**Background**

A university locomotion laboratory studies how little control a running leg needs. It wants a single-leg hopping test robot: one leg that hops forward on a table while its motion is recorded. Students will run it daily, and visitors will watch it from close by. The laboratory supplies the controller and a 24 V, 5 A supply, which stand beside the table.

**Goals**

- Hop forward with one motor that follows a plain sine wave, with no feedback from the ground.
- Run at 0.7 m/s or faster, with the foot clearing the table by at least 20 mm.
- Work on surfaces with friction from 0.6 to 1.4.
- Cover at least 10 m in one run without handling, on a path no tighter than 500 mm in radius.
- Leave the hopper free to rise and fall through at least 150 mm.
- Record the leg's angle to the body within 1 degree and the leg's length within 0.5 mm.
- Accept later legs up to 140 mm longer.

**Constraints**

- Two rigs a year. The first is needed for a running research project, so waiting for special parts costs more than machining time.
- A middle-priced instrument: cost matters, but days lost to a broken rig matter more.
- Everything that moves stays over a table 1.5 m square, which may not be drilled.
- One person lifts the rig on to the table: at most 15 kg.
- The hopper can't fall over sideways, and carries no payload.
- A hand that lifts the hopper against its upper limit with 20 N does no damage.
- The rig stops itself before anything that limits the length of a run is strained.
- Dry indoor use. Students must be able to take the leg off and repair it with ordinary hand tools.

## Design

## Ten metres on a 1.5 m table

A straight track of 10 m doesn't fit, so the hopper runs in a circle. The radius lies between the 500 mm that is asked and the table's 750 mm. I put the leg 632 mm from the centre. One lap is 2π × 0.632 = 3.97 m, so three laps give 11.9 m. The moving parts sweep a circle about 1.32 m across in running, and 1.4 m with the boom at the top of its lift.

| Choice | Alternative | Why it loses |
|---|---|---|
| Boom round a column | Treadmill with vertical guides | A second drive must match the hopper's speed, and the guides add friction |
| Motor swings the hip | Motor lengthens the leg | It lifts the body but can't bring the foot forward |
| Telescopic sprung leg | Sprung knee | The foot also moves fore and aft, and leg length must be worked out from an angle |
| Leads that wind | Slip ring | Motor, encoder and travel sensor need 11 circuits round a 17 mm column, for only three laps |

## A stand that may not be screwed down

A granite plate, 250 x 250 x 50 mm and 9.3 kg, holds the column by its weight. With feet under the stone, 100 mm from the column's axis each way, a 20 N lift at the hip would tip with 20 × 0.73 = 14.6 N m about the far feet. With the boom up, the foot stands further out, and a lift there would tip with 20 × 0.78 = 15.6 N m. The estimated weights would hold back about 16 N m, so there would be almost no margin. The four rubber feet therefore stand under arms at the stone's corners, 200 mm from the column's axis each way. The rig without arms weighs 118 N and the arms add 8 N, so together they hold back 16 + 118 × 0.1 + 8 × 0.2 = 29 N m, against 20 × 0.88 = 17.6 N m.

Each arm lies on the stone, where it clears the sockets and their leads, and comes down beside it to its foot. Two M6 screws hold it in glued inserts. With the whole 126 N on one foot, the outer screw pulls with 126 × (283 - 108) / (155 - 108) = 470 N, or 0.8 MPa in the glue round its insert.

The column is 17 mm across. With the boom up, a lift at the foot gives 20 N × 684 mm = 13.7 N m and stresses it to 28 MPa. It stands 163 mm above the upper keeper, which leaves room to raise the hub for longer legs. Two clamp collars set the hub's height.

The lower ring turns on two 6903 bearings, 7 mm apart between centres. The same moment puts 13.7 / 0.007 = 2.0 kN on each, against a static rating of about 2.3 kN.

## Up and down, with soft ends

The boom pivots 48 mm from the column, from 10 degrees below level to 20 above. From its running height the leg can rise 584 × (sin 20° + sin 1°) = 210 mm. Rubber pads on a short tail stop it 28 mm behind the pivot, so 20 N at the raised foot becomes 20 × 636 / 28 = 454 N there. The two flanged F686 bearings then carry 474 N, against about 880 N, and the yoke's two M3 screws 474 × 34 / 4.8 / 2 = 1.7 kN each, against about 2.2 kN at yield.

The boom is a 12 x 9 mm carbon tube, 580 mm long. A tension spring from the boom to a second turning ring relieves a little under half the hopper's weight: about 33 N at a lever of 47 mm, or 1.6 N m.

## One motor at the hip

The leg swings 15 degrees each way at 3.5 Hz, about a forward lean of 14 degrees. About plumb I expect it only to shuffle. The top speed is 2π × 3.5 × 0.262 = 5.8 rad/s, or 55 rpm.

| | Gait needs | Gearmotor gives |
|---|---|---|
| Torque, rms | 0.39 to 0.49 N m (estimate) | 0.5 N m |
| Torque, peak | 0.95 N m (estimate) | 1.2 N m |
| Speed | 55 rpm | 220 rpm |

The motor has an ironless rotor and a 20:1 spur gearbox. Rotor inertia reaches the hip times the ratio squared, so 30:1 would multiply it by 2.25. The motor lies under the boom on the column's side, which brings its 0.3 kg inward.

The 6 mm hip shaft runs in a 626 and a flanged F606 bearing, 31 mm apart, with the leg between them. A 15 N sideways scrub at the sole gives 15 × 221 / 31 = 107 N on each. An Oldham coupling keeps these loads off the gearbox. Two horns on the leg block meet a polyurethane sleeve at 35 degrees each way.

## A leg that gives straight

A bought miniature ball slide gives 30 mm of travel. A tension spring reaches about 30 N at full stroke, and rubber stops both ends. Two 2 mm dowels, 17 mm apart, take the scrub's moment from thigh to carriage: 15 × 114 / 17 = 101 N each. A glued core stops the cross screws from crushing the thigh tube.

The ankle is set by hand within 30 degrees each way, then clamped by its screw. The sole is a rubber dome with a 17 mm flat tread.

## Knowing angle, length and laps

A 500-line disc in the leg block reads the hip to 0.18 degrees, counting edges. Its index lies within 0.5 degrees of plumb. A reflective head on the thigh reads a strip of 75 lines an inch on the rail: 25.4 / 75 / 4 = 0.085 mm.

All slack hangs behind the column, at least 405 mm from ring to stone. Wound tight, the leads would need 354 mm at 1.5 laps from their unwound place and 378 mm at 2. A run goes from 1.5 laps on one side to 1.5 on the other. Two switches and a magnet count the laps, and the controller cuts the drive at the last mark. The collars are smooth, because the leads slide round them.

## Made by the pair

At two rigs a year, bar stock and standard parts win. The sole alone needs a mould, with one cavity.

| Pieces | Material | Process |
|---|---|---|
| Column, flange, collars, keepers, axle and its spacers, hip shaft, spring pin | Stainless 303 | Turned, then milled or ground where needed |
| Column plate | Stainless 303 | Milled |
| Bearing rings, code hub, motor hub, thigh core, foot disc | Aluminium 6061-T6 | Turned, then drilled or milled |
| Foot arms, yoke, root block, boom clamps, hip frame, motor bracket, leg block, sensor carrier | Aluminium 6061-T6 | Milled; bores in line before slots are opened |
| Stop block, rail cap, ankle strap, clevis | Aluminium 7075-T6 | Milled |
| Thigh | Aluminium 6061-T6 | Tube, cut and milled |
| Socket bracket | Aluminium 5052-H32 | Laser-cut, one bend |
| Coupling slider | Acetal | Turned, slotted |
| Two circuit boards | FR4 | Etched, soldered |
| Pads and bump stop | NBR | Cut from sheet |
| Sole | Natural rubber | Pressed in a mould |
| Springs | Spring steel, stainless 304 | Coiled |
| Stone, boom, slide, gearmotor, bearings, connectors, cable cover | Various | Bought |

## Building and mending

The arms are screwed on to the stone, and the feet glued under them. The column goes on to the stone, then collar, ring and keeper, twice. The boom is built up with hip and motor, and clamped into the root block. The leg is built apart and held by one M2.5 screw, so with its spring-loaded parts still together it comes off once its sensor lead is unplugged. Motor, encoder and travel sensor each have a keyed plug.

## Check against the brief

| Target | Verdict |
|---|---|
| One motor, plain sine | Met in layout; gait to be tested |
| 0.7 m/s; 20 mm clearance | To be tested; estimates 0.85 to 1 m/s and 28 to 49 mm |
| Friction 0.6 to 1.4 | To be tested; at 1.4 the motor has almost no margin, and over 0.5 N m rms it must be a stronger one |
| 10 m run, 500 mm radius | Met: 11.9 m, 632 mm |
| 150 mm rise and fall | Met: 210 mm upward |
| Angle 1 degree, length 0.5 mm | Angle met by resolution and index: under 0.7 degrees. Length not shown: the steps are 0.085 mm, but zero is taken in flight on the rubber rebound pad. Its give must be measured, and the pad made harder if it spoils the 0.5 mm |
| Legs 140 mm longer | Height met by the column, 163 mm; the hanging leads must grow too. Torque is missed as it stands: the same push at the sole asks 0.49 × 361 / 221 = 0.8 N m rms against 0.5. That leg must get a stronger gearmotor, which adds weight at the hip, or a gentler swing, still to be worked out and tested |
| Table 1.5 m, undrilled | Met: 1.4 m at the top of the lift; a leg 140 mm longer uses up the rest |
| 15 kg | Met: about 13 kg, with the feet's arms |
| 20 N lift | Strength met by calculation, with the least margin in the yaw bearings, 2.0 of 2.3 kN; tipping to be tested on the wider feet |
| Stops itself | To be tested with the controller |
| Can't fall sideways | Met: the boom holds it upright |
| Leg off and repaired with hand tools | Met: one screw and one plug; a worn sole is changed with its disc and clevis |
| Two a year, middle price | Suits the processes; not costed, and delivery of gearmotor, stone and mould is still to be asked |
| 24 V, 5 A supply | Met if the controller limits the motor to 2 A, as planned; the sensors take 0.1 A at 5 V |
| Dry indoor use | Suits the materials, mostly granite, stainless steel and aluminium |
| Daily use, visitors close by | Life of leads, slide and gears to be worked out; the laboratory must say whether it wants a barrier |

These weak spots remain:

- The sole scrubs sideways as the boom sinks. With 17 mm of give it moves about 17 / 584 × 250 = 7 mm.
- At peak torque the boom may twist by about 2.4 degrees, taking 10 GPa for its shear modulus. The hip encoder doesn't see this. If the gait suffers, the boom needs a thicker tube.
- With the hub set high or the leg off, pressing down at the lower stop can tip the stand. With feet under the stone about 15 N would do it; on the arms it takes (15 × 0.53 + 11.8 + 1.6) / 0.43 = 50 N. With the hopper's own 4.2 N m, and no help counted from the relief spring, that puts (50 × 0.632 + 4.2) / 0.007 = 5.1 kN on each yaw bearing, against about 2.3 kN, so from (2300 × 0.007 - 4.2) / 0.632 = 19 N a press can dent them before the stand tips. The yaw ring must change, as below. Until then the hub must be set low enough for the foot to meet the table first, and the hip propped while the leg is off.
- The two leads to the controller cross the running circle. A rubber cable cover with ramped sides, at most 10 mm high, comes with the rig and lies over them there; the model leaves it out. How the gait takes the step when the sole lands on it is to be tested.
- After each run someone leads the hopper back three laps.
- A drop from the top of the lift is expected to drive the leg on to its bump stop; whether the ankle strap bears that is to be tested, and if not, it must be thicker.

Two points are still open, and the model that follows doesn't show them:

- A taller yaw ring, with its bearings 35.8 / 2.3 = 16 mm apart, so that the stand tips before they dent.

- Gearmotor or swing, and longer hanging leads, for the long leg: these hold up that leg only.

design.py (build123d, millimetres) builds the pieces and their assembly, and ends with product, the parts list, where each made piece names the folder of its shop programs. Its other words: bodies: what moves as one, the first standing still; joins: how the copies of a body hold; joints: a tree, each at 0 in the pose drawn; after: joints that move first; holds_by: the pair that keeps a setting, or hand, or load; lifted: off the floor for this move; stops: copies that meet at the end of a range; couples: gears, screws, belts and cables; springs: their two ends; cables: drawn only; order: each copy with the way it comes from, and how far; show: about six seconds of the product at work; in_place: wound, tied or threaded where it sits; yearly: how many are made in a year; spec: the ratings, loads, sizes and flows of such a product; drives: what moves each axis; tools: tool points with their payload; balances: it walks, flies, swims or balances; unit: two parts of one bought reducer or screw. Part 1 of 3:

FILE: design.py
"""Single-leg hopping test robot: a sprung telescopic leg, swung by one gearmotor, on a boom round a column."""
import math
from build123d import *

# ---------------------------------------------------------------- pose
YAW, LIFT, LEAN, TILT = -34, -1, 14, 3     # boom from the stone's -y, boom above level, leg from plumb, toe up
LIFT_DOWN, LIFT_UP = 10, 20                # from level
HIP_SWING, ANKLE_SWING, STROKE = 35, 30, 30

# ---------------------------------------------------------------- threads, fits
PITCH = {2: 0.4, 2.5: 0.45, 3: 0.5, 4: 0.7, 5: 0.8, 6: 1, 8: 1.25}
CLEAR = {2: 2.2, 2.5: 2.7, 3: 3.4, 4: 4.5, 5: 5.5, 6: 6.6, 8: 9}
CAP_HEAD = {2: (3.8, 1.5), 2.5: (4.5, 2), 3: (5.5, 2.5), 4: (7, 3), 5: (8.5, 4), 6: (10, 5)}   # ISO 4762: head, key
SMALL_KEY = {2: 1.3, 2.5: 1.3, 3: 2, 6: 4, 8: 5}
NUT = {3: (5.5, 2.4), 5: (8, 4.7)}   # across flats, height
CSK = 2.24                                 # ISO 10642 head, in diameters
LEAD_IN, EDGE = 0.3, 0.5
POINT = 140                                # carbide drills
SLIP, PRESS = 0.02, 0.015                  # off a shaft that slides in a reamed hole; off a bearing's seat (N7: tighter would close the raceway)
HIP_BEARING = (6, 19, 6)                   # 626
YAW_BEARING, LIFT_BEARING, REAR_BEARING = (17, 30, 7), (6, 13, 5), (6, 17, 6)   # 6903, F686 and the hip's F606
LIFT_FLANGE, REAR_FLANGE = (15, 1.1), (19, 1.2)   # of the F686 and the F606
CLOSE, RACE_PLAY = 0.01, 0.005             # off a ground shaft in ball bearings (g6); between balls and raceway
BOND = 0.2                                 # room for epoxy, on the diameter
SHIM_D, SHIM_T = 8, 1

# ---------------------------------------------------------------- stand
FOOT_D, FOOT_H, FOOT_AT = 20, 5, 200
FOOT_OUT = FOOT_AT * math.sqrt(2)          # along the stone's diagonal, as are the arm's start and screws
FOOT_ARM_W, FOOT_ARM_T, FOOT_ARM_START, FOOT_ARM_R, FOOT_ARM_SCREW_AT = 20, 12, 108, 4, (120, 155)
FOOT_ARM_SCREWS = [(x * r * math.sqrt(0.5), y * r * math.sqrt(0.5)) for x, y in ((-1, -1), (-1, 1), (1, -1), (1, 1)) for r in FOOT_ARM_SCREW_AT]
STONE, STONE_H, STONE_CORNER, STONE_EDGE = 250, 50, 4, 1
INSERT_D, INSERT_L, INSERT_THREAD, INSERT_HOLE = 10, 18, 15, 10.5
PLATE, PLATE_T, PLATE_SCREW_AT = 75, 7, 29
DISC_D = 60                                # flange, collars and rings
FLANGE_H, FLANGE_SCREW_R, FLANGE_CBORE, FLANGE_CBORE_H = 12, 22, 10, 5.3
COLUMN_D, COLUMN_L, COLUMN_THREAD = 17, 412, 16
STONE_TOP = FOOT_H + STONE_H
PLATE_TOP = STONE_TOP + PLATE_T
PLATE_SCREWS = [(x * PLATE_SCREW_AT, y * PLATE_SCREW_AT) for x, y in ((1, 1), (-1, 1), (-1, -1), (1, -1))]
FLANGE_SCREWS = [(x * FLANGE_SCREW_R, y * FLANGE_SCREW_R) for x, y in ((1, 0), (0, 1), (-1, 0), (0, -1))]

# connectors on the stone's back
PANEL_T, PANEL_BEND, PANEL_H, PANEL_FOOT, PANEL_OUT = 2, 2, 44, 46, 36
PANEL_X, PANEL_Z, PANEL_SCREWS = 85, FOOT_H + STONE_H / 2, (-15, -36)
STONE_CLIP = (6, 1.5, 12, 1.6, 11, 6)      # DIN 3016: bore, wall, width, foot, loop from the screw, screw
SOCKET_Y, SOCKET_BACK, SOCKET_NOSE, SOCKET_RIM, SOCKET_PLAY = 22, 7, 7, 3, 0.3
SIGNAL_D, SIGNAL_Z, SIGNAL_PLUG_L = 16, 9.5, 36   # GX16
POWER_D, POWER_Z, POWER_PLUG_L = 12, -12, 30      # GX12
SOCKETS = ((SIGNAL_D, SIGNAL_Z), (POWER_D, POWER_Z))

# ---------------------------------------------------------------- yaw
COLLAR_H, LAND_D, LAND_H = 10, 19.5, 0.5
COLLAR_D, COLLAR_ROUND = DISC_D - 1, 1.5   # the turning rings stand proud of the collars
COLLAR_TURN, COLLAR_FLAT = 68, 22          # the screw's flat faces the back
COLLAR_SLIT, COLLAR_SLIT_END, COLLAR_SCREW_Y, COLLAR_SEAT_X, COLLAR_CBORE, COLLAR_THREAD = 0.8, -16, 14, 10, 7.5, 12
RING_H, RING_LIP_D, RIM_HOLE_Z = 15, 27, 7
RING_HOLE_R, RING_HOLE_ANGLE, RING_THREAD = 23, 35, 9
RING_RISE = 52.5                           # spring ring over yaw ring
RING_SEAT = 2 * YAW_BEARING[2]
KEEPER_D, KEEPER_H, KEEPER_SCREW, KEEPER_SCREW_Z = 24, 7.5, 4, 4
RING_CLIP, LAP_CLIP = (4.8, 1.1, 6, 1.5, 6.5, 3), (2.4, 1.1, 6, 1.5, 5.5, 3)
LAP_R, LAP_ANGLE, LAP_SPREAD, REED_D, REED_L = 21.5, 135, 16, 4, 13   # two lap switches in the spring ring, half their range apart
MAGNET_D, MAGNET_H, GLUE_PLAY = 4, 2, 0.1  # their magnet in the collar, half a lap from where the leads hang unwound
MAGNET_ANGLE = YAW + RING_HOLE_ANGLE + LAP_ANGLE + 180 - COLLAR_TURN
*REEDS, MAGNET_AT = [(LAP_R * math.cos(math.radians(a)), LAP_R * math.sin(math.radians(a))) for a in (LAP_ANGLE - LAP_SPREAD / 2, LAP_ANGLE + LAP_SPREAD / 2, MAGNET_ANGLE)]
RING_HOLES = [(s * RING_HOLE_R * math.sin(math.radians(RING_HOLE_ANGLE)), -RING_HOLE_R * math.cos(math.radians(RING_HOLE_ANGLE))) for s in (-1, 1)]
RING_TAPS = [*RING_HOLES, (0, RING_HOLE_R)]   # the third is for the lap leads' clip

# ---------------------------------------------------------------- lift
PIVOT_OUT = 48                             # lift axis from the column
YOKE_W, YOKE_GAP, YOKE_R = 38, 22, 10
YOKE_FORK, YOKE_BACK, YOKE_HEEL, YOKE_HEEL_T, YOKE_BLEND = 15, 22, 34, 6, 4.2   # behind the lift axis
ARCH_W, ARCH_TOP, ARCH_BORE, ARCH_Z = 19, 16, 13, 13.5   # over the root block's tail
BUFFER_T, LIFT_PAD_AT, LIFT_PAD_L = 2, 24, 8   # rubber sheet; the tail's two pads
YOKE_SCREWS = [(x, y + PIVOT_OUT) for x, y in RING_HOLES]
AXLE_D, AXLE_BODY, AXLE_L, AXLE_RELIEF, AXLE_RELIEF_D = 6, 35, 54, 1.5, 3.8
LOCK_FLANGE, LOCK_FLANGE_T, LOCK_H = 11.5, 1, 7
ROOT_W, ROOT_H, ROOT_L, ROOT_SOCKET = YOKE_GAP - 2 * SHIM_T, 18, 34, 20
SPACER_L, SPACER_RIB, SPACER_BORE, SPACER_EDGE = ROOT_W - 2 * LIFT_BEARING[2], (12.6, 4), 6.1, 0.2
FLANGE_ROOM = LIFT_FLANGE[0] + 0.5
AXLE_ENDS = (-YOKE_W / 2, ROOT_W / 2 + SPACER_L)   # where the two nuts bear
LUG_W, LUG_H, LUG_L, LUG_BLEND, LUG_SCREW_Y, LUG_SCREW_Z = 12, 6.5, 9, 6, -29.5, -12.2
ROOT_SLIT, ROOT_SAW, ROOT_SLIT_AT = 1, 50, (-32, -22)   # the saw's middle at the end of its cut
TAIL_START, TAIL_END, TAIL_KNEE = 10, 34, (5, 12)
TAIL_TOP, TAIL_LOW = ARCH_Z - BUFFER_T, YOKE_R - BUFFER_T   # its faces from the lift axis; each lies level at its stop
_down, _up = math.radians(LIFT_DOWN), math.radians(LIFT_UP)
ROOT_OUTLINE = [(-ROOT_L, ROOT_H / 2), (-ROOT_L, -ROOT_H / 2 - LUG_H), (LUG_L - ROOT_L, -ROOT_H / 2 - LUG_H),
                (LUG_L + LUG_H - ROOT_L, -ROOT_H / 2, LUG_BLEND), (TAIL_KNEE[0], -ROOT_H / 2),
                (TAIL_KNEE[1], TAIL_KNEE[1] * math.tan(_up) - TAIL_LOW / math.cos(_up), LUG_BLEND), (TAIL_END, TAIL_END * math.tan(_up) - TAIL_LOW / math.cos(_up)),
                (TAIL_END, TAIL_TOP / math.cos(_down) - TAIL_END * math.tan(_down)), ((TAIL_TOP - ROOT_H / 2 * math.cos(_down)) / math.sin(_down), ROOT_H / 2)]   # y, z, radius
YOKE_OUTLINE = [(-YOKE_R, YOKE_R, YOKE_R), (-YOKE_R, -YOKE_R, YOKE_R), (YOKE_HEEL, -YOKE_R), (YOKE_HEEL, YOKE_HEEL_T - YOKE_R),
                (YOKE_BACK, YOKE_HEEL_T - YOKE_R, YOKE_BLEND), (YOKE_BACK, YOKE_R)]
TUBE_D, TUBE_BORE = 12, 9                  # boom and thigh
BOOM_L = 580

# ---------------------------------------------------------------- boom clamps
CLAMP_W, CLAMP_L, CLAMP_TOP, CLAMP_BASE = 18, 16, 12, 12.5
CLAMP_SLIT, CLAMP_CROSS_END, CLAMP_SCREW_Y, CLAMP_SCREW_Z, CLAMP_CLEAR = 0.8, 1.5, (3.5, 12.5), 9, 3.2
CLAMP_FIX_X, CLAMP_THREAD, CLAMP_CBORE, CLAMP_CBORE_H = 5.5, 6, 6.5, 2
RELIEF_CLAMP_AT = 182                      # from the lift axis
POST_L, POST_IN_CLAMP, POST_IN_RING = 18, 5, 7
RELIEF_D, RELIEF_WIRE, RELIEF_STRETCH = 12, 1.6, 55   # it carries half the hopper's weight

# ---------------------------------------------------------------- hip: y runs from the front cheek toward the column
FRAME_W, FRAME_TOP, BRIDGE_T, FRAME_BACK, FRAME_L = 30, 24, 5, 36, 78
CHEEK_LIP, REAR_CHEEK_T = 0.8, 6           # the lip is the front bearing's shoulder
CHEEK_T = HIP_BEARING[2] + CHEEK_LIP
WINDOW = FRAME_BACK - CHEEK_T - REAR_CHEEK_T
BRIDGE_Z = FRAME_TOP - BRIDGE_T
CHEEK_OUTLINE = [(-FRAME_W / 2, FRAME_TOP), (-FRAME_W / 2, -FRAME_W / 2, FRAME_W / 2), (FRAME_W / 2, -FRAME_W / 2, FRAME_W / 2), (FRAME_W / 2, FRAME_TOP)]
CLAMP_Y = (8, FRAME_L - CLAMP_L)
CLAMP_SCREWS = [(s * CLAMP_FIX_X, y + CLAMP_L / 2) for y in CLAMP_Y for s in (-1, 1)]
BRACKET_SCREWS = [(x, y) for y in (44.5, 56.5) for x in (-11.5, 11.5)]
BOARD_SCREWS = [(x, z) for x in (-13, 13) for z in (11, 15)]
KEY_HOLE = 2.2                             # for the board screws' key
LEAD_SLOT, LEAD_HOLE_AT, GROMMET_RIM, GROMMET_LIP = (6.5, 4), (10.5, 27), 1.5, 1   # the slot passes the encoder's plug
WIRE_D, WIRE_PITCH, GROMMET_BORE = 0.7, 0.8, (4, 0.6)   # the encoder's five wires; the grommet squeezes their row
DROP = FRAME_TOP + CLAMP_BASE              # hip axis below the boom
REACH = ROOT_L - ROOT_SOCKET + BOOM_L + CLAMP_Y[0]
SHAFT_D, SHAFT_NOSE = 6, 3.5
END_PLAY, SHOULDER_D, SHAFT_RELIEF, CROSS_PIN = 0.1, 8.5, (5.6, 1.2), (2, 16)   # ISO 8752 pins
SHOULDER_Y = FRAME_BACK + REAR_FLANGE[1] + END_PLAY
CLIP_GROOVE, CLIP_D, CLIP_T, CLIP_PLAY = 5, 11, 0.7, 0.05   # DIN 6799
BRACKET_W, BRACKET_T, BRACKET_Y, MOTOR_Y = 42, 5, 39.5, 70

# hip stops: two horns on the leg block meet one sleeved pin over the shaft, in the rear cheek
HORN_SPAN, HORN_TOP, HORN_LOW, HORN_BLEND, HORN_SETBACK = 25, 6.3, 3, 1.6, 1.2   # they pass behind the pin's head
STOP_PIN, STOP_HEAD, STOP_TAIL, STOP_CLIP = 4, (6, 1), 1.8, (3.2, 7, 0.6)   # DIN 6799 behind the cheek
STOP_SLEEVE, SLEEVE_L, SLEEVE_BORE = 10, 6.5, 3.8
STOP_Z = (HORN_TOP + STOP_SLEEVE / 2) / math.cos(math.radians(HIP_SWING))

# hip encoder
CODE_HUB_D, CODE_HUB_T, CODE_BOSS_D, CODE_BOSS_L = 24, 4.2, 10, 3.2
CODE_SCREWS, M2_CBORE, CODE_CBORE_H = ((-5, -7), (5, -7)), 4.3, 2.5
CODE_FLAT, CODE_PIN, CODE_PIN_Z = 4.2, (2, 10), -8.5   # the flat clocks the disc to its hub, an ISO 8752 pin the hub to the leg
CODE_D, CODE_T = 30, 0.5
BOARD_T, BOARD_LOW, BOARD_TOP, BOARD_ARC = 1, 8, 18.6, 10.3
READER_W, READER_LOW, READER_H, READER_END, READER_GAP = 7, 12.6, 5.6, 21.8, 0.4
READER_FOOT, READER_PEG, READER_PEGS = (10.9, 1.5), 1.2, ((-2.3, 16.9), (2.3, 12))
READER_LEAD, READER_ROWS = (1.4, 0.4, 0.2), [READER_LOW + READER_H / 2 + k for k in range(-2, 3)]
BOARD_PLUG_AT, BOARD_SOCKET, BOARD_PLUG, BOARD_FLOOR = (7.4, 16.4), (7, 2.9, 4.25), (6, 2, 5), 1.3   # JST SH, outside the disc's rim

# keyed connectors of the harness
INLINE_T, INLINE_L, INLINE_GRIP, INLINE_WALL, INLINE_SOCKET_L, KEY_CORNER, PLUG_PINCH = 1.8, 6.5, 4, 0.9, 12, 0.6, 0.04
INLINE_W, SIGNAL_LEAD = 5.4, 2.5
TIE_W, TIE_T, TIE_AT, TIE_HEAD = 2.5, 1, 7, (2.5, 4)
MOTOR_PLUG_AT, MOTOR_SOCKET, MOTOR_PLUG = (8, 10), (10, 5, 5), (8, 3, 8)

# Oldham coupling
HUB_D, HUB_Y, HUB_T, SLIDER_T, TONGUE_W, TONGUE_H, TONGUE_PLAY = 20, 38, 4, 6, 4, 2, 0.03
MOTOR_HUB_D, MOTOR_HUB_T, MOTOR_BOSS_D, MOTOR_BOSS_L = 24, 6, 12, 9
END_FLOAT = 0.2                            # keeps thrust off the gearbox
SLOT_H = TONGUE_H + END_FLOAT
KEY_W, KEY_L, KEY_Y, KEY_FLOOR, KEYWAY_TO = 2, 10, 50, 1.8, 4   # DIN 6885
SLIDER_Y = HUB_Y + HUB_T
MOTOR_HUB_Y = SLIDER_Y + SLIDER_T + END_FLOAT

# spur gearmotor, 42 mm, 20:1; z runs from its face toward the motor, the output is at the origin
GEARBOX_D, GEARBOX_L, OFFSET, PILOT_D, PILOT_L, OUTPUT_L = 42, 26, 9, 12, 5, 21
MOTOR_PCD, MOTOR_D, MOTOR_L = 35, 40, 31
MOTOR_SCREWS = [(MOTOR_PCD / 2 * math.cos(math.radians(a)), -OFFSET + MOTOR_PCD / 2 * math.sin(math.radians(a))) for a in (60, 180, 300)]
SHELL, GEAR_PLATE, GEAR_POST, GEAR_PIN, GEAR_W, MESH = 1.2, 3, 6, 2, 4, 0.05
PINION, FIRST_GEAR, SECOND_GEAR, OUTPUT_GEAR = 3, (7.5, 2.5), (7.5, 3), 8   # pitch radii
GEAR_LEVELS = (5, 11, 17)
STAGES = (FIRST_GEAR[0] / PINION, SECOND_GEAR[0] / FIRST_GEAR[1], OUTPUT_GEAR / SECOND_GEAR[1])
SECOND_AT = (0, -OUTPUT_GEAR - SECOND_GEAR[1])
_a, _b, _c = PINION + FIRST_GEAR[0], FIRST_GEAR[1] + SECOND_GEAR[0], -SECOND_AT[1] - OFFSET
FIRST_AT = (-math.sqrt(_a ** 2 - ((_a ** 2 - _b ** 2 + _c ** 2) / (2 * _c)) ** 2), -OFFSET - (_a ** 2 - _b ** 2 + _c ** 2) / (2 * _c))
WINDING_D, WINDING_T, WINDING_Z, WINDING_L, AIR_GAP = 24, 1.2, 3, 20, 0.3
ROTOR_SHAFT, COMMUTATOR_D, END_CAP = 3, 8, 3
MOTOR_END = MOTOR_Y + GEARBOX_L + MOTOR_L + MOTOR_PLUG[2]
BRACKET_LOW = -29.5

# ---------------------------------------------------------------- leg: z runs up the thigh, from the hip axis
THIGH_Y = CHEEK_T + WINDOW / 2
BLOCK_W, BLOCK_T, BLOCK_LOW, BLOCK_SLOT, BLOCK_SLOT_LOW, BLOCK_SOCKET = 19, 22, -32.5, 8, -16, 13
BLOCK_TOP, BLOCK_R = HORN_TOP, 5.5         # low enough for the encoder board to slide out over it
BLOCK_OUTLINE = [(-BLOCK_W / 2, BLOCK_TOP, BLOCK_R), (-BLOCK_W / 2, BLOCK_LOW), (BLOCK_W / 2, BLOCK_LOW), (BLOCK_W / 2, BLOCK_TOP, BLOCK_R)]
_horn = [(BLOCK_W / 2, BLOCK_LOW), (BLOCK_W / 2, HORN_LOW, HORN_BLEND), (HORN_SPAN / 2, HORN_LOW, EDGE), (HORN_SPAN / 2, HORN_TOP, EDGE)]
HORN_OUTLINE, HORN_Y = [(-x, *rest) for x, *rest in _horn[::-1]] + _horn, BLOCK_SLOT / 2 + HORN_SETBACK
CODE_HUB_Y = THIGH_Y - BLOCK_SLOT / 2
BLOCK_ROWS, BLOCK_FACE_X, BLOCK_SIDE_Y, SPARE_D, SPARE_FACE, SPARE_SIDE = (-19, -29.5), 6, 8.5, 2.5, 5, 3.5
BLOCK_CROSS_Z, BLOCK_CROSS, BLOCK_CROSS_END, BLOCK_SLIT = -24.3, 1, 1, 2
EAR_Y = (BLOCK_T + BLOCK_SLOT) / 4
THIGH_TOP, THIGH_L = BLOCK_LOW + BLOCK_SOCKET, 117
THIGH_END = THIGH_TOP - THIGH_L
OVAL_Z, OVAL_L, OVAL_W = -45, 16, 5
HEAD_FLAT, HEAD_FLAT_Z, SEAT_FLAT, SEAT_TOP = 5.7, (-127.5, -93), -5.5, -62
CARRIAGE_SCREWS, CARRIAGE_L, CARRIAGE_W, CARRIAGE_T = (-103, -111), 22, 7.4, 2.4
CARRIAGE_WASHER = (4, 0.8)                 # keeps the longest screw's tip off the rail's floor
CARRIAGE_Z = sum(CARRIAGE_SCREWS) / 2
DOWEL, DOWEL_IN, DOWEL_SPAN = (2, 4), 2.2, 17   # they carry the foot's scrub
DOWELS = [CARRIAGE_Z + s * DOWEL_SPAN / 2 for s in (-1, 1)]
NOTCH_Z, NOTCH_X, NOTCH_Y, NOTCH_R = (-131, -113.5), 2, -1.9, 1.6
CORE_D, CORE_L = TUBE_BORE - BOND, 43
GLUE_HOLE, GLUE_HOLE_Z = 3, -130
PIN_Z, PIN_D, PIN_HEAD, PIN_OUT, PIN_SLOT = -133.5, 4, 4.8, 6.2, (1, 0.8)   # the spring's loop passes the head
PIN_M, PIN_STUD, PIN_RUN_OUT, PIN_GROOVE_D, PIN_GROOVE_W = 2.5, 6.5, 1.2, 2, 1.2
RAIL_TOP, RAIL_L, RAIL_W, RAIL_H, RAIL_FLOOR, RAIL_WALL, RAIL_BACK, RAIL_BALL = -94, 95, 10, 5, 2, 1.2, -10.2, 1.2
RAIL_HOLE_PITCH, RAIL_HOLE_COUNT = 12.5, 8
RAIL_END = RAIL_TOP - RAIL_L
RAIL_HOLES = [RAIL_TOP - RAIL_L / 2 + RAIL_HOLE_PITCH * ((RAIL_HOLE_COUNT - 1) / 2 - k) for k in range(RAIL_HOLE_COUNT)]
BUFFER_W, BUMP_L = 7, 9
BUMP_Z = CARRIAGE_Z - CARRIAGE_L / 2 - STROKE
STOP_L, STOP_W, STOP_T, STOP_SCREW_Z = 9, 7.4, 2.4, RAIL_HOLES[-3]   # the block behind the bump stop
RECESS_H, RECESS_Y, RECESS_R = 3, -5.2, 1.6   # in the cap, for the rebound pad; open to the rear
PAD_TOP = RAIL_TOP + RECESS_H
PAD_L = PAD_TOP - CARRIAGE_Z - CARRIAGE_L / 2
TONGUE_T, CAP_T = 2, 2.4                   # of ankle strap and rail cap, on the rail's back
CAP_H, CAP_TONGUE, CAP_FRONT, CAP_INNER, CAP_ARM_BACK, CAP_ARM_END = 4.3, 6.5, -11.2, -6.3, -8.6, 1.5   # the spring's loop passes the arm's end
SPRING_D, SPRING_WIRE, SPRING_Y, SPRING_STRETCH = 7, 0.9, (CAP_FRONT + CAP_ARM_BACK) / 2, 2
NECK_D, NECK_W, NECK_AT = 2.4, 1.2, (-1.5, SPRING_Y, RAIL_TOP + CAP_H / 2)
PIN_GROOVE_AT = -SPRING_Y - TUBE_D / 2

# travel sensor: a head on the thigh's back reads a strip on the outside of the rail's rear flank, 1.6 away
EYE_X, EYE_Z, SENSOR = -7.5, -126, (5.12, 3.96, 1.63)   # AEDR-8300, which reads at 1 to 2.5
STRIP_W, STRIP_T, STRIP_OVER = 3, 0.1, 4
BACK_FLAT, BACK_OVAL_Z = 5.3, -80
CARRIER_X, CARRIER_Z, CARRIER_T, CARRIER_PLAY = (-4, 1.6), (-131, -103), 3, 0.1
CARRIER_SCREWS, CARRIER_THREAD = [(-1, -128), (-1, -107)], 6
TRAVEL_X, TRAVEL_Y = (EYE_X - CARRIER_X[1], 4.2), [z - EYE_Z for z in CARRIER_Z]   # its board, from the head's middle
TRAVEL_HOLES = [(EYE_X - x, z - EYE_Z) for x, z in CARRIER_SCREWS]
TRAVEL_T, TRAVEL_SOCKET_Y, TRAVEL_SOCKET, TRAVEL_PLUG = 1.6, 7, (6, 2.9, 4.25), (5, 2, 5)   # JST SH, side entry
TIE_SLOT, TIE_SLOTS = (3.8, 1.2), [(x, 19) for x in (-2.1, 2.1)]

# ankle: z runs up from its axis
LEG_L = 198
STRAP_R = 1.6                              # inside corner
STRAP_W, STRAP_TOP, STRAP_SHOULDER, EYE, EYE_NOSE, EYE_BEVEL, KNEE_Z = 8, 31, -8, 4, 5, 2, 0.4
STRAP_OUTLINE = [(RAIL_BACK - TONGUE_T, STRAP_TOP), (RAIL_BACK - TONGUE_T, KNEE_Z), (-EYE_NOSE, -EYE), (EYE_NOSE, -EYE), (EYE_NOSE, EYE - EYE_BEVEL),
                 (EYE_NOSE - EYE_BEVEL, EYE), (STRAP_SHOULDER, EYE, STRAP_R), (STRAP_SHOULDER, RAIL_END + LEG_L),
                 (RAIL_BACK, RAIL_END + LEG_L), (RAIL_BACK, STRAP_TOP)]
STRAP_SCREWS = [z + LEG_L for z in RAIL_HOLES[-2:]]
ANKLE_BORE, ANKLE_PLAY = 3.1, 0.06         # the screw closes the play with 260 N of its 1500
CLEVIS_GAP = STRAP_W + ANKLE_PLAY
CLEVIS_W, CLEVIS_L, CLEVIS_LOW = 10, 12.5, -8.7
CLEVIS_FLOOR = -EYE_NOSE * math.sin(math.radians(ANKLE_SWING)) - EYE * math.cos(math.radians(ANKLE_SWING))
CLEVIS_OUTLINE = [(-CLEVIS_W / 2, EYE, EYE), (-CLEVIS_W / 2, CLEVIS_LOW), (CLEVIS_W / 2, CLEVIS_LOW), (CLEVIS_W / 2, EYE, EYE)]
PAD_D, PAD_H, PAD_SCREW_Y, PAD_CBORE_H = 22, 6.5, 3, 3
SOLE_D, SOLE_H, SOLE_RIM, SOLE_BEVEL, SOLE_R = 30, 7.5, 2, 1, 16
SOLE_TREAD = 17                            # the sole lands on this flat's heel and rolls over it to its toe

# the sole stands on the table, and this sets the hub's height
_cant = math.radians(math.hypot(TILT, LIFT))
ANKLE_Z = (SOLE_H + PAD_H - CLEVIS_LOW) * math.cos(_cant) + SOLE_TREAD / 2 * math.sin(_cant)
PIVOT_Z = ANKLE_Z + (DROP + LEG_L * math.cos(math.radians(LEAN))) * math.cos(math.radians(LIFT)) - (REACH - THIGH_Y) * math.sin(math.radians(LIFT))
RING_Z = PIVOT_Z - YOKE_R - RING_H

# ---------------------------------------------------------------- frames of the links
HUB = Rot(0, 0, YAW)
YAW_RING = HUB * Pos(0, 0, RING_Z)
SPRING_RING = HUB * Pos(0, 0, RING_Z + RING_RISE) * Rot(0, 0, RING_HOLE_ANGLE)
YOKE = HUB * Pos(0, -PIVOT_OUT, PIVOT_Z)
ARM = YOKE * Rot(-LIFT, 0, 0)
RELIEF_CLAMP = ARM * Pos(0, CLAMP_L / 2 - RELIEF_CLAMP_AT, 0) * Rot(180, 0, 0)
HIP = ARM * Pos(0, -REACH, -DROP)
GEARBOX = HIP * Pos(0, MOTOR_Y, 0) * Rot(-90, 0, 0) * Rot(0, 0, 180)
SHAFT = HIP * Rot(0, LEAN, 0)
LEG = SHAFT * Pos(0, THIGH_Y, 0)
ANKLE = LEG * Pos(0, 0, -LEG_L)
FOOT = ANKLE * Rot(0, -LEAN - TILT, 0)
PANEL = Pos(PANEL_X, STONE / 2, PANEL_Z)
X, Y, Z = Vector(1, 0, 0), Vector(0, 1, 0), Vector(0, 0, 1)
TO_X, TO_Y, FROM_X, FROM_Y, DOWN = Rot(0, 90, 0), Rot(-90, 0, 0), Rot(0, -90, 0), Rot(90, 0, 0), Rot(180, 0, 0)   # turn a piece's z that way
BASE = (Align.CENTER, Align.CENTER, Align.MIN)


def spot(frame, x=0, y=0, z=0):
    """A point of a link, in the product's frame."""
    return list((frame * Pos(x, y, z)).position)


def way(frame, direction):
    """A direction of a link, in the product's frame."""
    return list((frame * Pos(direction)).position - frame.position)


def hooked(a, b, across):
    """Place and length of a tension spring between the wire's middle in its two loops; the first loop lies along across."""
    a, b = Vector(a), Vector(b)
    axis = (b - a).normalized()
    return Plane(a, x_dir=Vector(across) - axis * axis.dot(Vector(across)), z_dir=axis).location, round((b - a).length, 1)


LEG_HOOKS = spot(LEG, 0, SPRING_Y, PIN_Z - PIN_GROOVE_D / 2 - SPRING_WIRE / 2), spot(LEG, NECK_AT[0], SPRING_Y, NECK_AT[2] + NECK_D / 2 + SPRING_WIRE / 2)
LEG_SPRING, SPRING_L = hooked(*LEG_HOOKS, way(LEG, X))
RING_POST = SPRING_RING * Pos(*RING_HOLES[0], RING_H)
CLAMP_POST = ARM * Pos(-CLAMP_FIX_X, -RELIEF_CLAMP_AT, CLAMP_BASE)
RELIEF_HOOKS = (spot(CLAMP_POST, 0, -1.5 - RELIEF_WIRE / 2, POST_L - POST_IN_CLAMP - RELIEF_WIRE),
                spot(HUB, 0, -RING_HOLE_R + 1.5 + RELIEF_WIRE / 2, RING_Z + RING_RISE + RING_H + POST_L - POST_IN_RING - RELIEF_WIRE))
RELIEF_SPRING, RELIEF_L = hooked(*RELIEF_HOOKS, way(HUB, X))


# ---------------------------------------------------------------- features
def block(x, y, z, mode=Mode.ADD):
    """A box between two values on each axis."""
    with Locations((min(x), min(y), min(z))):
        Box(abs(x[1] - x[0]), abs(y[1] - y[0]), abs(z[1] - z[0]), align=Align.MIN, mode=mode)


def both(width):
    return -width / 2, width / 2


def boss(at, along, d, length, mode=Mode.ADD):
    with Locations(Plane(at, z_dir=along)):
        Cylinder(d / 2, length, align=BASE, mode=mode)


def hole(at, along, d, depth):
    boss(at, along, d, depth, Mode.SUBTRACT)


def sink(at, along, d, angle=90):
    """A countersink, a lead-in or a drill's point, d across at its mouth."""
    with Locations(Plane(at, z_dir=along)):
        Cone(d / 2, 0, d / 2 / math.tan(math.radians(angle / 2)), align=BASE, mode=Mode.SUBTRACT)


def drilled(at, along, d, depth):
    hole(at, along, d, depth)
    sink(Vector(at) + along * depth, along, d, POINT)


def core(m):
    """Tap drill of a metric thread."""
    return m - PITCH[m]


def tapped(at, along, m, depth):
    """A blind thread, drilled two pitches deeper."""
    drilled(at, along, core(m), depth + 2 * PITCH[m])
    hole(at, along, m, depth)


def seat(at, along, d, length):
    """A reamed through bore with a lead-in at both ends."""
    hole(at, along, d, length)
    sink(at, along, d + 2 * LEAD_IN)
    sink(Vector(at) + along * length, -along, d + 2 * LEAD_IN)


def outline(plane, corners):
    """A sketch through corners (u, v) or (u, v, radius)."""
    with BuildSketch(plane) as sketch:
        with BuildLine():
            ends = []
            for before, corner, after in zip(corners[-1:] + corners[:-1], corners, corners[1:] + corners[:1]):
                p, a, b = (Vector(c[:2]) for c in (corner, before, after))
                a, b = (a - p).normalized(), (b - p).normalized()
                cut = corner[2] / math.tan(math.acos(a.dot(b)) / 2) if len(corner) > 2 else 0
                ends.append((p + a * cut, p + b * cut))
                if cut:
                    TangentArc(*ends[-1], tangent=-a)
            for (_, start), (end, _) in zip(ends, ends[1:] + ends[:1]):
                if (end - start).length > 1e-6:
                    Line(start, end)
        make_face()
    return sketch.sketch


def turned(profile):
    """Revolves a profile of (radius, z) about z."""
    revolve(outline(Plane.XZ, profile), Axis.Z)


def sleeve(d, bore, length, edge=LEAD_IN, lead=LEAD_IN):
    """Profile of a ring with chamfered edges."""
    return [(bore / 2 + lead, 0), (d / 2 - edge, 0), (d / 2, edge), (d / 2, length - edge), (d / 2 - edge, length),
            (bore / 2 + lead, length), (bore / 2, length - lead), (bore / 2, lead)]


def hexagon(across, z0, z1, mode=Mode.ADD):
    with BuildSketch(Plane.XY.offset(z0)) as sketch:
        RegularPolygon(across / 2, 6, major_radius=False)
    extrude(sketch.sketch, z1 - z0, mode=mode)


# ---------------------------------------------------------------- standard parts
def make_cap_screw(m, length):
    head, key = CAP_HEAD[m]
    with BuildPart() as screw:
        turned([(0, -length), (0.38 * m, -length), (m / 2, 0.12 * m - length), (m / 2, 0), (head / 2, 0), (head / 2, 0.9 * m), (head / 2 - 0.1 * m, m), (0, m)])
        hexagon(key, 0.45 * m, m, Mode.SUBTRACT)
    return screw.part


def make_countersunk_screw(m, length):
    with BuildPart() as screw:
        turned([(0, -length), (0.4 * m, -length), (m / 2, 0.1 * m - length), (m / 2, (1 - CSK) * m / 2), (CSK * m / 2, 0), (0, 0)])
        hexagon(SMALL_KEY[m], -0.44 * m, 0, Mode.SUBTRACT)
    return screw.part


def make_button_screw(m, length):
    head, height = 1.9 * m, 0.55 * m   # ISO 7380
    with BuildPart() as screw:
        turned([(0, -length), (0.38 * m, -length), (m / 2, 0.12 * m - length), (m / 2, 0), (head / 2, 0), (head / 2, height, 0.8 * height), (0, height)])
        hexagon(SMALL_KEY[m], 0.4 * height, height, Mode.SUBTRACT)
    return screw.part


def make_pin(d, length, bore=0):
    """A dowel or a magnet; with a bore, a spring pin."""
    with BuildPart() as pin:
        Cylinder(d / 2, length, align=BASE)
        chamfer(pin.edges().filter_by(GeomType.CIRCLE), 0.1 * min(d, length))
        if bore:
            hole((0, 0, 0), Z, bore, length)
    return pin.part


def make_set_screw(m, length):
    with BuildPart() as screw:
        turned([(0, -length), (0.38 * m, -length), (m / 2, 0.12 * m - length), (m / 2, 0), (0, 0)])
        hexagon(m / 2, -m / 2, 0, Mode.SUBTRACT)
    return screw.part


def make_nut(m, collar=0, flange=0):
    """A hexagon nut; collar: the height of a lock nut's insert."""
    across, height = NUT[m]
    with BuildPart() as nut:
        turned([(0, 0), (across / 2, 0), (0.58 * across, 0.06 * across), (0.58 * across, height - 0.06 * across), (across / 2, height), (0, height)])
        hexagon(across, 0, height, Mode.INTERSECT)
        if collar:
            turned([(0, height), (0.47 * across, height), (0.47 * across, height + collar, collar / 3), (0, height + collar)])
        if flange:
            Cylinder(flange / 2, LOCK_FLANGE_T, align=BASE)
        hole((0, 0, 0), Z, m, height + collar)
    return nut.part


def make_inner_ring(bore, outside, width):
    section = (outside - bore) / 2
    with BuildPart() as ring:
        turned(sleeve(bore + 0.64 * section, bore, width, 0.1, 0.2))
        with Locations((0, 0, width / 2)):   # raceway
            Torus((bore + section) / 2, 0.3 * section + RACE_PLAY, mode=Mode.SUBTRACT)
    return ring.part


def make_outer_ring(bore, outside, width, flange=None):
    """With the balls and both shields, which stand back from the faces; a flange lies on z = 0."""
    shield, race, back = bore / 2 + 0.16 * (outside - bore) + 0.2, outside / 2 - 0.13 * (outside - bore), 0.4
    with BuildPart() as ring:
        turned([(shield, back), (race - 0.6, back), (race - 0.4, 2 * back), (race, 2 * back), (race, 0), (outside / 2 - LEAD_IN, 0), (outside / 2, LEAD_IN),
                (outside / 2, width - LEAD_IN), (outside / 2 - LEAD_IN, width), (race, width), (race, width - 2 * back), (race - 0.4, width - 2 * back),
                (race - 0.6, width - back), (shield, width - back)])
        with Locations((0, 0, width / 2)):   # the row of balls
            Torus((bore + outside) / 4, 0.15 * (outside - bore))
        if flange:
            turned([(race, 0), (flange[0] / 2, 0), (flange[0] / 2, flange[1]), (race, flange[1])])
    return ring.part


def make_washer(bore, d, thickness):
    with BuildPart() as washer:
        boss((0, 0, 0), Z, d, thickness)
        hole((0, 0, 0), Z, bore, thickness)
    return washer.part


def make_e_clip(groove, d, thickness):
    with BuildPart() as clip:
        with BuildSketch():
            Circle(d / 2)
            Circle(groove / 2, mode=Mode.SUBTRACT)
            Polygon((0, -0.38 * groove), (d, -0.7 * groove), (d, 0.7 * groove), (0, 0.38 * groove), align=None, mode=Mode.SUBTRACT)
            with PolarLocations(groove / 2, 2, 120, 240):
                Circle(0.24 * groove, mode=Mode.SUBTRACT)
        extrude(amount=thickness)
    return clip.part


def make_spring(d, wire, length):
    with BuildPart() as spring:
        Cylinder(d / 2, length, align=BASE)
        hole((0, 0, 0), Z, d - 2 * wire, length)
    return spring.part


# ---------------------------------------------------------------- stand
def make_stone():
    with BuildPart() as stone:
        Box(STONE, STONE, STONE_H, align=BASE)
        chamfer(stone.edges().filter_by(Axis.Z), STONE_CORNER)
        chamfer(stone.edges().filter_by(Plane.XY), STONE_EDGE)
        for x, y in PLATE_SCREWS + FOOT_ARM_SCREWS:
            hole((x, y, STONE_H), -Z, INSERT_HOLE, INSERT_L)
        for x in PANEL_SCREWS:
            hole((PANEL_X + x, STONE / 2, PANEL_Z - FOOT_H), -Y, INSERT_HOLE, INSERT_L)
    return stone.part


def make_insert():
    with BuildPart() as insert:
        boss((0, 0, 0), -Z, INSERT_D, INSERT_L)
        hole((0, 0, 0), -Z, 6, INSERT_THREAD)
    return insert.part


def make_rubber_foot():
    with BuildPart() as foot:
        turned([(0, -FOOT_H), (0.42 * FOOT_D, -FOOT_H), (FOOT_D / 2, 0), (0, 0)])
    return foot.part


def make_foot_arm():
    """Lies on the stone's corner and comes down beside it to its rubber foot; x runs out along the diagonal, from the column's axis."""
    inner, outer = FOOT_OUT - FOOT_D / 2, FOOT_OUT + FOOT_D / 2
    with BuildPart() as arm:
        extrude(outline(Plane.XZ, [(FOOT_ARM_START, 0), (inner, 0, FOOT_ARM_R), (inner, -STONE_H), (outer, -STONE_H),
                                   (outer, FOOT_ARM_T, FOOT_ARM_R), (FOOT_ARM_START, FOOT_ARM_T, FOOT_ARM_R)]), FOOT_ARM_W / 2, both=True)
        for x in FOOT_ARM_SCREW_AT:
            hole((x, 0, 0), Z, CLEAR[6], FOOT_ARM_T)
            sink((x, 0, FOOT_ARM_T), -Z, CSK * 6)
    return arm.part


def make_column_plate():
    with BuildPart() as plate:
        Box(PLATE, PLATE, PLATE_T, align=BASE)
        for x, y in PLATE_SCREWS:
            hole((x, y, 0), Z, CLEAR[6], PLATE_T)
            sink((x, y, PLATE_T), -Z, CSK * 6)
        for x, y in FLANGE_SCREWS:
            hole((x, y, 0), Z, 5, PLATE_T)
        hole((0, 0, 0), Z, CLEAR[8], PLATE_T)   # the column's screw comes from below
        sink((0, 0, 0), Z, CSK * 8)
    return plate.part


def make_flange():
    with BuildPart() as flange:
        turned(sleeve(DISC_D, COLUMN_D, FLANGE_H, EDGE, EDGE))
        for x, y in FLANGE_SCREWS:
            hole((x, y, 0), Z, CLEAR[5], FLANGE_H)
            hole((x, y, FLANGE_H), -Z, FLANGE_CBORE, FLANGE_CBORE_H)
    return flange.part


def make_column():
    r = (COLUMN_D - CLOSE) / 2
    with BuildPart() as column:
        turned([(0, 0), (r - EDGE, 0), (r, EDGE), (r, COLUMN_L - EDGE), (r - EDGE, COLUMN_L), (0, COLUMN_L)])
        tapped((0, 0, 0), Z, 8, COLUMN_THREAD)
    return column.part


def make_socket_bracket():
    with BuildPart() as bracket:
        extrude(outline(Plane.XY, [(-PANEL_FOOT, 0), (0, 0, PANEL_BEND + PANEL_T), (0, PANEL_OUT), (-PANEL_T, PANEL_OUT),
                                   (-PANEL_T, PANEL_T, PANEL_BEND), (-PANEL_FOOT, PANEL_T)]), PANEL_H / 2, both=True)
        for x in PANEL_SCREWS:
            hole((x, 0, 0), Y, CLEAR[6], PANEL_T)
        for d, z in SOCKETS:
            hole((0, SOCKET_Y, z), -X, d + SOCKET_PLAY, PANEL_T)
    return bracket.part


def make_p_clip(bore, wall, width, foot, reach, m):
    loop = (-width / 2, bore / 2 + wall, reach)
    with BuildPart() as clip:
        block(both(width), (0, foot), (-width / 2, reach))
        boss(loop, X, bore + 2 * wall - 2 * SLIP, width)
        hole(loop, X, bore, width)
        hole((0, 0, 0), Y, CLEAR[m], foot)
    return clip.part


def keyed(x, y):
    """Section of a plug: one corner is cut off, so that it goes in one way only."""
    return [(-x / 2, -y / 2), (x / 2, -y / 2), (x / 2, y / 2 - KEY_CORNER), (x / 2 - KEY_CORNER, y / 2), (-x / 2, y / 2)]


def make_keyed_plug(x, y, length):
    with BuildPart() as plug:
        extrude(outline(Plane.XY, keyed(x, y)), length, dir=Z)
    return plug.part


def make_keyed_socket(size, plug, floor):
    with BuildPart() as socket:
        Box(*size, align=BASE)
        extrude(outline(Plane.XY.offset(floor), keyed(plug[0] - PLUG_PINCH, plug[1] - PLUG_PINCH)), size[2], dir=Z, mode=Mode.SUBTRACT)
    return socket.part


def make_inline_socket():
    return make_keyed_socket((INLINE_T + 2 * INLINE_WALL, INLINE_W + 2 * INLINE_WALL, INLINE_SOCKET_L), (INLINE_T, INLINE_W), INLINE_SOCKET_L - INLINE_GRIP)


def make_cable_tie():
    """Drawn tight round the boom and an in-line socket."""
    r, top, side = (TUBE_D - SLIP) / 2, (TUBE_D - SLIP) / 2 + INLINE_T + 2 * INLINE_WALL, INLINE_W / 2 + INLINE_WALL
    slant = math.asin(r / math.hypot(top, side)) - math.atan2(side, top)

    def loop(t):
        front, back = ((r + t) / math.cos(slant) - x * math.tan(slant) for x in (top + t, -r - t - SLIP))
        return [(top + t, front), (-r - t - SLIP, back, r + t), (-r - t - SLIP, -back, r + t), (top + t, -front)]

    with BuildPart() as tie:
        extrude(outline(Plane.XY, loop(TIE_T)), TIE_W, dir=Z)
        extrude(outline(Plane.XY, loop(0)), TIE_W, dir=Z, mode=Mode.SUBTRACT)
        block((top + TIE_T / 2, top + TIE_HEAD[0]), both(TIE_HEAD[1]), (-EDGE, TIE_W + EDGE))
    return tie.part


def make_socket(d):
    with BuildPart() as socket:
        boss((0, 0, -PANEL_T - SOCKET_BACK), Z, d, PANEL_T + SOCKET_BACK + 2 + SOCKET_NOSE)
        Cylinder((d + SOCKET_RIM) / 2, 2, align=BASE)
    return socket.part


def make_socket_nut(d):
    with BuildPart() as nut:
        hexagon(d + SOCKET_RIM, 0, 3)
        hole((0, 0, 0), Z, d, 3)
    return nut.part


def make_plug(d, length):
    ring, shell = (d + SOCKET_RIM) / 2, d / 2 - EDGE
    with BuildPart() as plug:
        turned([(0, 0), (ring, 0), (ring, 10), (shell, 11), (shell, length - 10), (d / 4 + EDGE, length), (0, length)])
        hole((0, 0, 0), Z, d, SOCKET_NOSE - 1)
    return plug.part


# ---------------------------------------------------------------- yaw and lift
def make_clamp_collar():
    """The leads slide round it: its outline is convex, every edge is blunt, and the slit is narrower than the thinnest lead."""
    r, top, mouth = COLLAR_D / 2, COLLAR_H + LAND_H, COLLAR_SLIT / 2 + LEAD_IN
    with BuildPart() as collar:
        turned([(COLUMN_D / 2 + LEAD_IN, 0), (r, 0, COLLAR_ROUND), (r, COLLAR_H - EDGE), (r - EDGE, COLLAR_H),
                (LAND_D / 2, COLLAR_H), (LAND_D / 2, top), (COLUMN_D / 2 + LEAD_IN, top), (COLUMN_D / 2, top - LEAD_IN), (COLUMN_D / 2, LEAD_IN)])
        flat = [(COLLAR_FLAT - EDGE, 0), (r, 0), (r, COLLAR_H), (COLLAR_FLAT - EDGE, COLLAR_H), (COLLAR_FLAT, COLLAR_H - EDGE), (COLLAR_FLAT, EDGE)]
        extrude(outline(Plane.XZ, flat), r, both=True, mode=Mode.SUBTRACT)
        screw = Vector(COLLAR_SEAT_X, COLLAR_SCREW_Y, COLLAR_H / 2)
        hole(screw, X, COLLAR_CBORE, r)
        sink((COLLAR_FLAT, screw.Y, screw.Z), -X, COLLAR_CBORE + 2 * LEAD_IN)
        hole(screw, -X, CLEAR[4], COLLAR_SEAT_X)
        tapped(screw - X * COLLAR_SEAT_X, -X, 4, COLLAR_THREAD)
        drilled((*MAGNET_AT, COLLAR_H), -Z, MAGNET_D + GLUE_PLAY, MAGNET_H)
        block(both(COLLAR_SLIT), (COLLAR_SLIT_END, r), (0, top), Mode.SUBTRACT)
        extrude(outline(Plane.XY, [(0, r - mouth), (mouth, r), (-mouth, r)]), top, dir=Z, mode=Mode.SUBTRACT)
    return collar.part


def make_bearing_ring():
    """The first bearing is pressed up to the lip, the second up to the first."""
    bore, floor = YAW_BEARING[1] - PRESS, RING_SEAT
    with BuildPart() as ring:
        turned([(bore / 2 + EDGE, 0), (DISC_D / 2 - EDGE, 0), (DISC_D / 2, EDGE), (DISC_D / 2, RING_H - EDGE), (DISC_D / 2 - EDGE, RING_H),
                (RING_LIP_D / 2, RING_H), (RING_LIP_D / 2, floor), (bore / 2, floor), (bore / 2, EDGE)])
        tapped((0, -DISC_D / 2, RIM_HOLE_Z), Y, 3, RING_THREAD)   # for a marker
        for x, y in REEDS:
            drilled((x, y, RING_H), -Z, REED_D + GLUE_PLAY, REED_L)
        for x, y in RING_TAPS:
            tapped((x, y, RING_H), -Z, 3, RING_THREAD)
    return ring.part


def make_keeper():
    """A set collar over a ring; its land bears on the upper bearing's inner ring."""
    r, bore = KEEPER_D / 2, COLUMN_D / 2
    with BuildPart() as keeper:
        turned([(bore + LEAD_IN, 0), (LAND_D / 2, 0), (LAND_D / 2, LAND_H), (r - LEAD_IN, LAND_H), (r, LAND_H + LEAD_IN), (r, KEEPER_H - LEAD_IN), (r - LEAD_IN, KEEPER_H),
                (bore + LEAD_IN, KEEPER_H), (bore, KEEPER_H - LEAD_IN), (bore, LEAD_IN)])
        hole((0, 0, KEEPER_SCREW_Z), Y, KEEPER_SCREW, r)
    return keeper.part


def make_yoke():
    with BuildPart() as yoke:
        extrude(outline(Plane.YZ, YOKE_OUTLINE), YOKE_W / 2, both=True)
        block(both(ARCH_W), (YOKE_FORK, YOKE_HEEL), (-YOKE_R, ARCH_TOP))
        block(both(YOKE_GAP), (-YOKE_R, YOKE_FORK), both(2 * YOKE_R), Mode.SUBTRACT)
        block(both(ARCH_BORE), (YOKE_FORK, YOKE_HEEL), (-YOKE_R, ARCH_Z), Mode.SUBTRACT)
        hole((-YOKE_W / 2, 0, 0), X, AXLE_D, YOKE_W / 2)
        sink((-YOKE_W / 2, 0, 0), X, AXLE_D + 2 * LEAD_IN)
        hole((YOKE_W / 2, 0, 0), -X, SHIM_D, YOKE_W / 2)   # a spacer slides in this ear, so the nuts clamp the inner rings
        sink((YOKE_W / 2, 0, 0), -X, SHIM_D + 2 * LEAD_IN)
        for x, y in YOKE_SCREWS:
            hole((x, y, -YOKE_R), Z, CLEAR[3], YOKE_HEEL_T)
    return yoke.part

def make_lift_axle():
    r, body, end = (AXLE_D - CLOSE) / 2, AXLE_BODY / 2, AXLE_L / 2
    half = [(r, body - LEAD_IN), (r - LEAD_IN, body), (AXLE_RELIEF_D / 2, body), (AXLE_RELIEF_D / 2, body + AXLE_RELIEF),
            (2.5, body + AXLE_RELIEF), (2.5, end - EDGE), (2.5 - EDGE, end), (0, end)]
    with BuildPart() as axle:
        turned([(x, -z) for x, z in half[::-1]] + half)
    return axle.part


def make_lift_spacer():
    with BuildPart() as spacer:
        turned(sleeve(SHIM_D - CLOSE, AXLE_D, SPACER_L, SPACER_EDGE, SPACER_EDGE))
    return spacer.part


def make_bearing_spacer():
    """Between the lift bearings' inner rings: so much shorter than their room that the nuts take up the play. Its rib keeps it on the axis."""
    length = SPACER_L - SLIP
    with BuildPart() as spacer:
        turned(sleeve(SHIM_D, SPACER_BORE, length, SPACER_EDGE))
        boss((0, 0, (length - SPACER_RIB[1]) / 2), Z, *SPACER_RIB)
        hole((0, 0, 0), Z, SPACER_BORE, length)
    return spacer.part


def make_root_block():
    """The pads on its tail meet the yoke's arch and the yaw ring at the ends of the lift."""
    low = -ROOT_H / 2 - LUG_H
    with BuildPart() as root:
        extrude(outline(Plane.YZ, ROOT_OUTLINE), ROOT_W / 2, both=True)
        for side in (-1, 1):
            block((side * LUG_W / 2, side * ROOT_W / 2), (-ROOT_L, 0), (low, -ROOT_H / 2), Mode.SUBTRACT)
            block((side * LUG_W / 2, side * ROOT_W / 2), (TAIL_START, TAIL_END), both(ROOT_H), Mode.SUBTRACT)
            hole((side * ROOT_W / 2, 0, 0), -X * side, FLANGE_ROOM, LIFT_FLANGE[1])
        seat((LIFT_FLANGE[1] - ROOT_W / 2, 0, 0), X, LIFT_BEARING[1] - PRESS, ROOT_W - 2 * LIFT_FLANGE[1])
        drilled((0, -ROOT_L, 0), Y, TUBE_D - 0.3, ROOT_SOCKET + 1)
        hole((0, -ROOT_L, 0), Y, TUBE_D, ROOT_SOCKET)
        sink((0, -ROOT_L, 0), Y, TUBE_D + 2 * LEAD_IN)
        hole((0, LUG_SCREW_Y, LUG_SCREW_Z), X, CLAMP_CLEAR, LUG_W / 2)
        hole((0, LUG_SCREW_Y, LUG_SCREW_Z), -X, 3, LUG_W / 2)
        hole((-ROOT_SLIT / 2, *ROOT_SLIT_AT), X, ROOT_SAW, ROOT_SLIT)
    return root.part


def make_boom():
    with BuildPart() as boom:
        turned(sleeve(TUBE_D - SLIP, TUBE_BORE, BOOM_L, 0.2, 0.1))
    return boom.part


def make_boom_clamp():
    with BuildPart() as clamp:
        block(both(CLAMP_W), (0, CLAMP_L), (-CLAMP_BASE, CLAMP_TOP))
        seat((0, 0, 0), Y, TUBE_D, CLAMP_L)
        for y in CLAMP_SCREW_Y:
            hole((0, y, CLAMP_SCREW_Z), X, CLAMP_CLEAR, CLAMP_W / 2)
            hole((0, y, CLAMP_SCREW_Z), -X, 3, CLAMP_W / 2)
        for x in (-CLAMP_FIX_X, CLAMP_FIX_X):
            tapped((x, CLAMP_L / 2, -CLAMP_BASE), Z, 3, CLAMP_THREAD)
        block(both(CLAMP_SLIT), (0, CLAMP_L), (0, CLAMP_TOP), Mode.SUBTRACT)
        block(both(CLAMP_W), ((CLAMP_L - CLAMP_SLIT) / 2, (CLAMP_L + CLAMP_SLIT) / 2), (CLAMP_CROSS_END, CLAMP_TOP), Mode.SUBTRACT)
    return clamp.part


# ---------------------------------------------------------------- hip
def make_hip_frame():
    """The front bearing stops on a lip, the rear one on its flange; lip and rear seat are one bore."""
    with BuildPart() as frame:
        extrude(outline(Plane.XZ, CHEEK_OUTLINE), FRAME_L, dir=Y)
        for y in ((CHEEK_T, CHEEK_T + WINDOW), (FRAME_BACK, FRAME_L)):
            block(both(FRAME_W), y, (-FRAME_W / 2, BRIDGE_Z), Mode.SUBTRACT)
        seat((0, 0, 0), Y, REAR_BEARING[1] - PRESS, FRAME_BACK)
        hole((0, 0, 0), Y, HIP_BEARING[1] - PRESS, HIP_BEARING[2])
        sink((0, 0, 0), Y, HIP_BEARING[1] - PRESS + 2 * LEAD_IN)
        for x, z in BOARD_SCREWS:
            hole((x, 0, z), Y, 2, CHEEK_T)
            hole((x, FRAME_BACK, z), -Y, KEY_HOLE, REAR_CHEEK_T)
        hole((0, FRAME_BACK, STOP_Z), -Y, STOP_PIN, REAR_CHEEK_T)
        for x, y in CLAMP_SCREWS + BRACKET_SCREWS:
            hole((x, y, BRIDGE_Z), Z, CLEAR[3], BRIDGE_T)
        for x, y in CLAMP_SCREWS:
            hole((x, y, BRIDGE_Z), Z, CLAMP_CBORE, CLAMP_CBORE_H)
        with BuildSketch(Plane.XY.offset(BRIDGE_Z)):
            with Locations(LEAD_HOLE_AT):
                SlotOverall(*LEAD_SLOT)
        extrude(amount=BRIDGE_T, mode=Mode.SUBTRACT)
    return frame.part


def make_stop_pin():
    """Its head keeps the sleeve against the cheek, and an E-clip behind the cheek keeps the pin."""
    r, groove, grip = (STOP_PIN - SLIP) / 2, -STOP_CLIP[2] - CLIP_PLAY, REAR_CHEEK_T + SLEEVE_L
    head, top = STOP_HEAD[0] / 2, grip + STOP_HEAD[1]
    with BuildPart() as pin:
        turned([(0, -STOP_TAIL), (r - LEAD_IN, -STOP_TAIL), (r, LEAD_IN - STOP_TAIL), (r, groove), (STOP_CLIP[0] / 2, groove), (STOP_CLIP[0] / 2, 0), (r, 0),
                (r, grip), (head, grip), (head, top - LEAD_IN), (head - LEAD_IN, top), (0, top)])
    return pin.part


def make_grommet():
    """Slit along one side, so that it closes on the row of wires."""
    height = BRIDGE_T + 2 * GROMMET_LIP
    with BuildPart() as grommet:
        with BuildSketch():
            SlotOverall(*LEAD_SLOT)
        extrude(amount=height)
        with BuildSketch(Plane.XY, Plane.XY.offset(height - GROMMET_LIP)):
            SlotOverall(*(v + GROMMET_RIM for v in LEAD_SLOT))
        extrude(amount=GROMMET_LIP)
        with BuildSketch():
            SlotOverall(*GROMMET_BORE)
        extrude(amount=height, mode=Mode.SUBTRACT)
        block((-LEAD_SLOT[0], 0), both(0.2), (0, height), Mode.SUBTRACT)
    return grommet.part


def make_motor_bracket():
    with BuildPart() as bracket:
        extrude(outline(Plane.YZ, [(BRACKET_Y, BRIDGE_Z), (BRACKET_Y, BRIDGE_Z - BRACKET_T), (MOTOR_Y - BRACKET_T, BRIDGE_Z - BRACKET_T),
                                   (MOTOR_Y - BRACKET_T, BRACKET_LOW), (MOTOR_Y, BRACKET_LOW), (MOTOR_Y, BRIDGE_Z)]), BRACKET_W / 2, both=True)
        seat((0, MOTOR_Y, 0), -Y, PILOT_D, BRACKET_T)
        for x, z in MOTOR_SCREWS:
            hole((x, MOTOR_Y, z), -Y, CLEAR[4], BRACKET_T)
        for x, y in BRACKET_SCREWS:
            hole((x, y, BRIDGE_Z), -Z, 3, BRACKET_T)
    return bracket.part


def make_hip_shaft():
    """One piece with its half of the Oldham coupling; its shoulder and the E-clip locate it in the bearings."""
    r, groove, relief, end = (SHAFT_D - CLOSE) / 2, -CLIP_T - CLIP_PLAY, SHOULDER_Y - SHAFT_RELIEF[1], SLIDER_Y + TONGUE_H
    with BuildPart() as shaft:
        turned([(0, -SHAFT_NOSE), (r - LEAD_IN, -SHAFT_NOSE), (r, LEAD_IN - SHAFT_NOSE), (r, groove), (CLIP_GROOVE / 2, groove), (CLIP_GROOVE / 2, 0), (r, 0),
                (r, relief), (SHAFT_RELIEF[0] / 2, relief), (SHAFT_RELIEF[0] / 2, SHOULDER_Y), (SHOULDER_D / 2, SHOULDER_Y), (SHOULDER_D / 2, HUB_Y),
                (HUB_D / 2 - LEAD_IN, HUB_Y), (HUB_D / 2, HUB_Y + LEAD_IN), (HUB_D / 2, end), (0, end)])
        for side in (-1, 1):
            block(both(HUB_D), (side * (TONGUE_W - TONGUE_PLAY) / 2, side * HUB_D / 2), (SLIDER_Y, end), Mode.SUBTRACT)
            hole((SHAFT_D / 2, 0, THIGH_Y + side * EAR_Y), -X, CROSS_PIN[0], SHAFT_D)
    return shaft.part
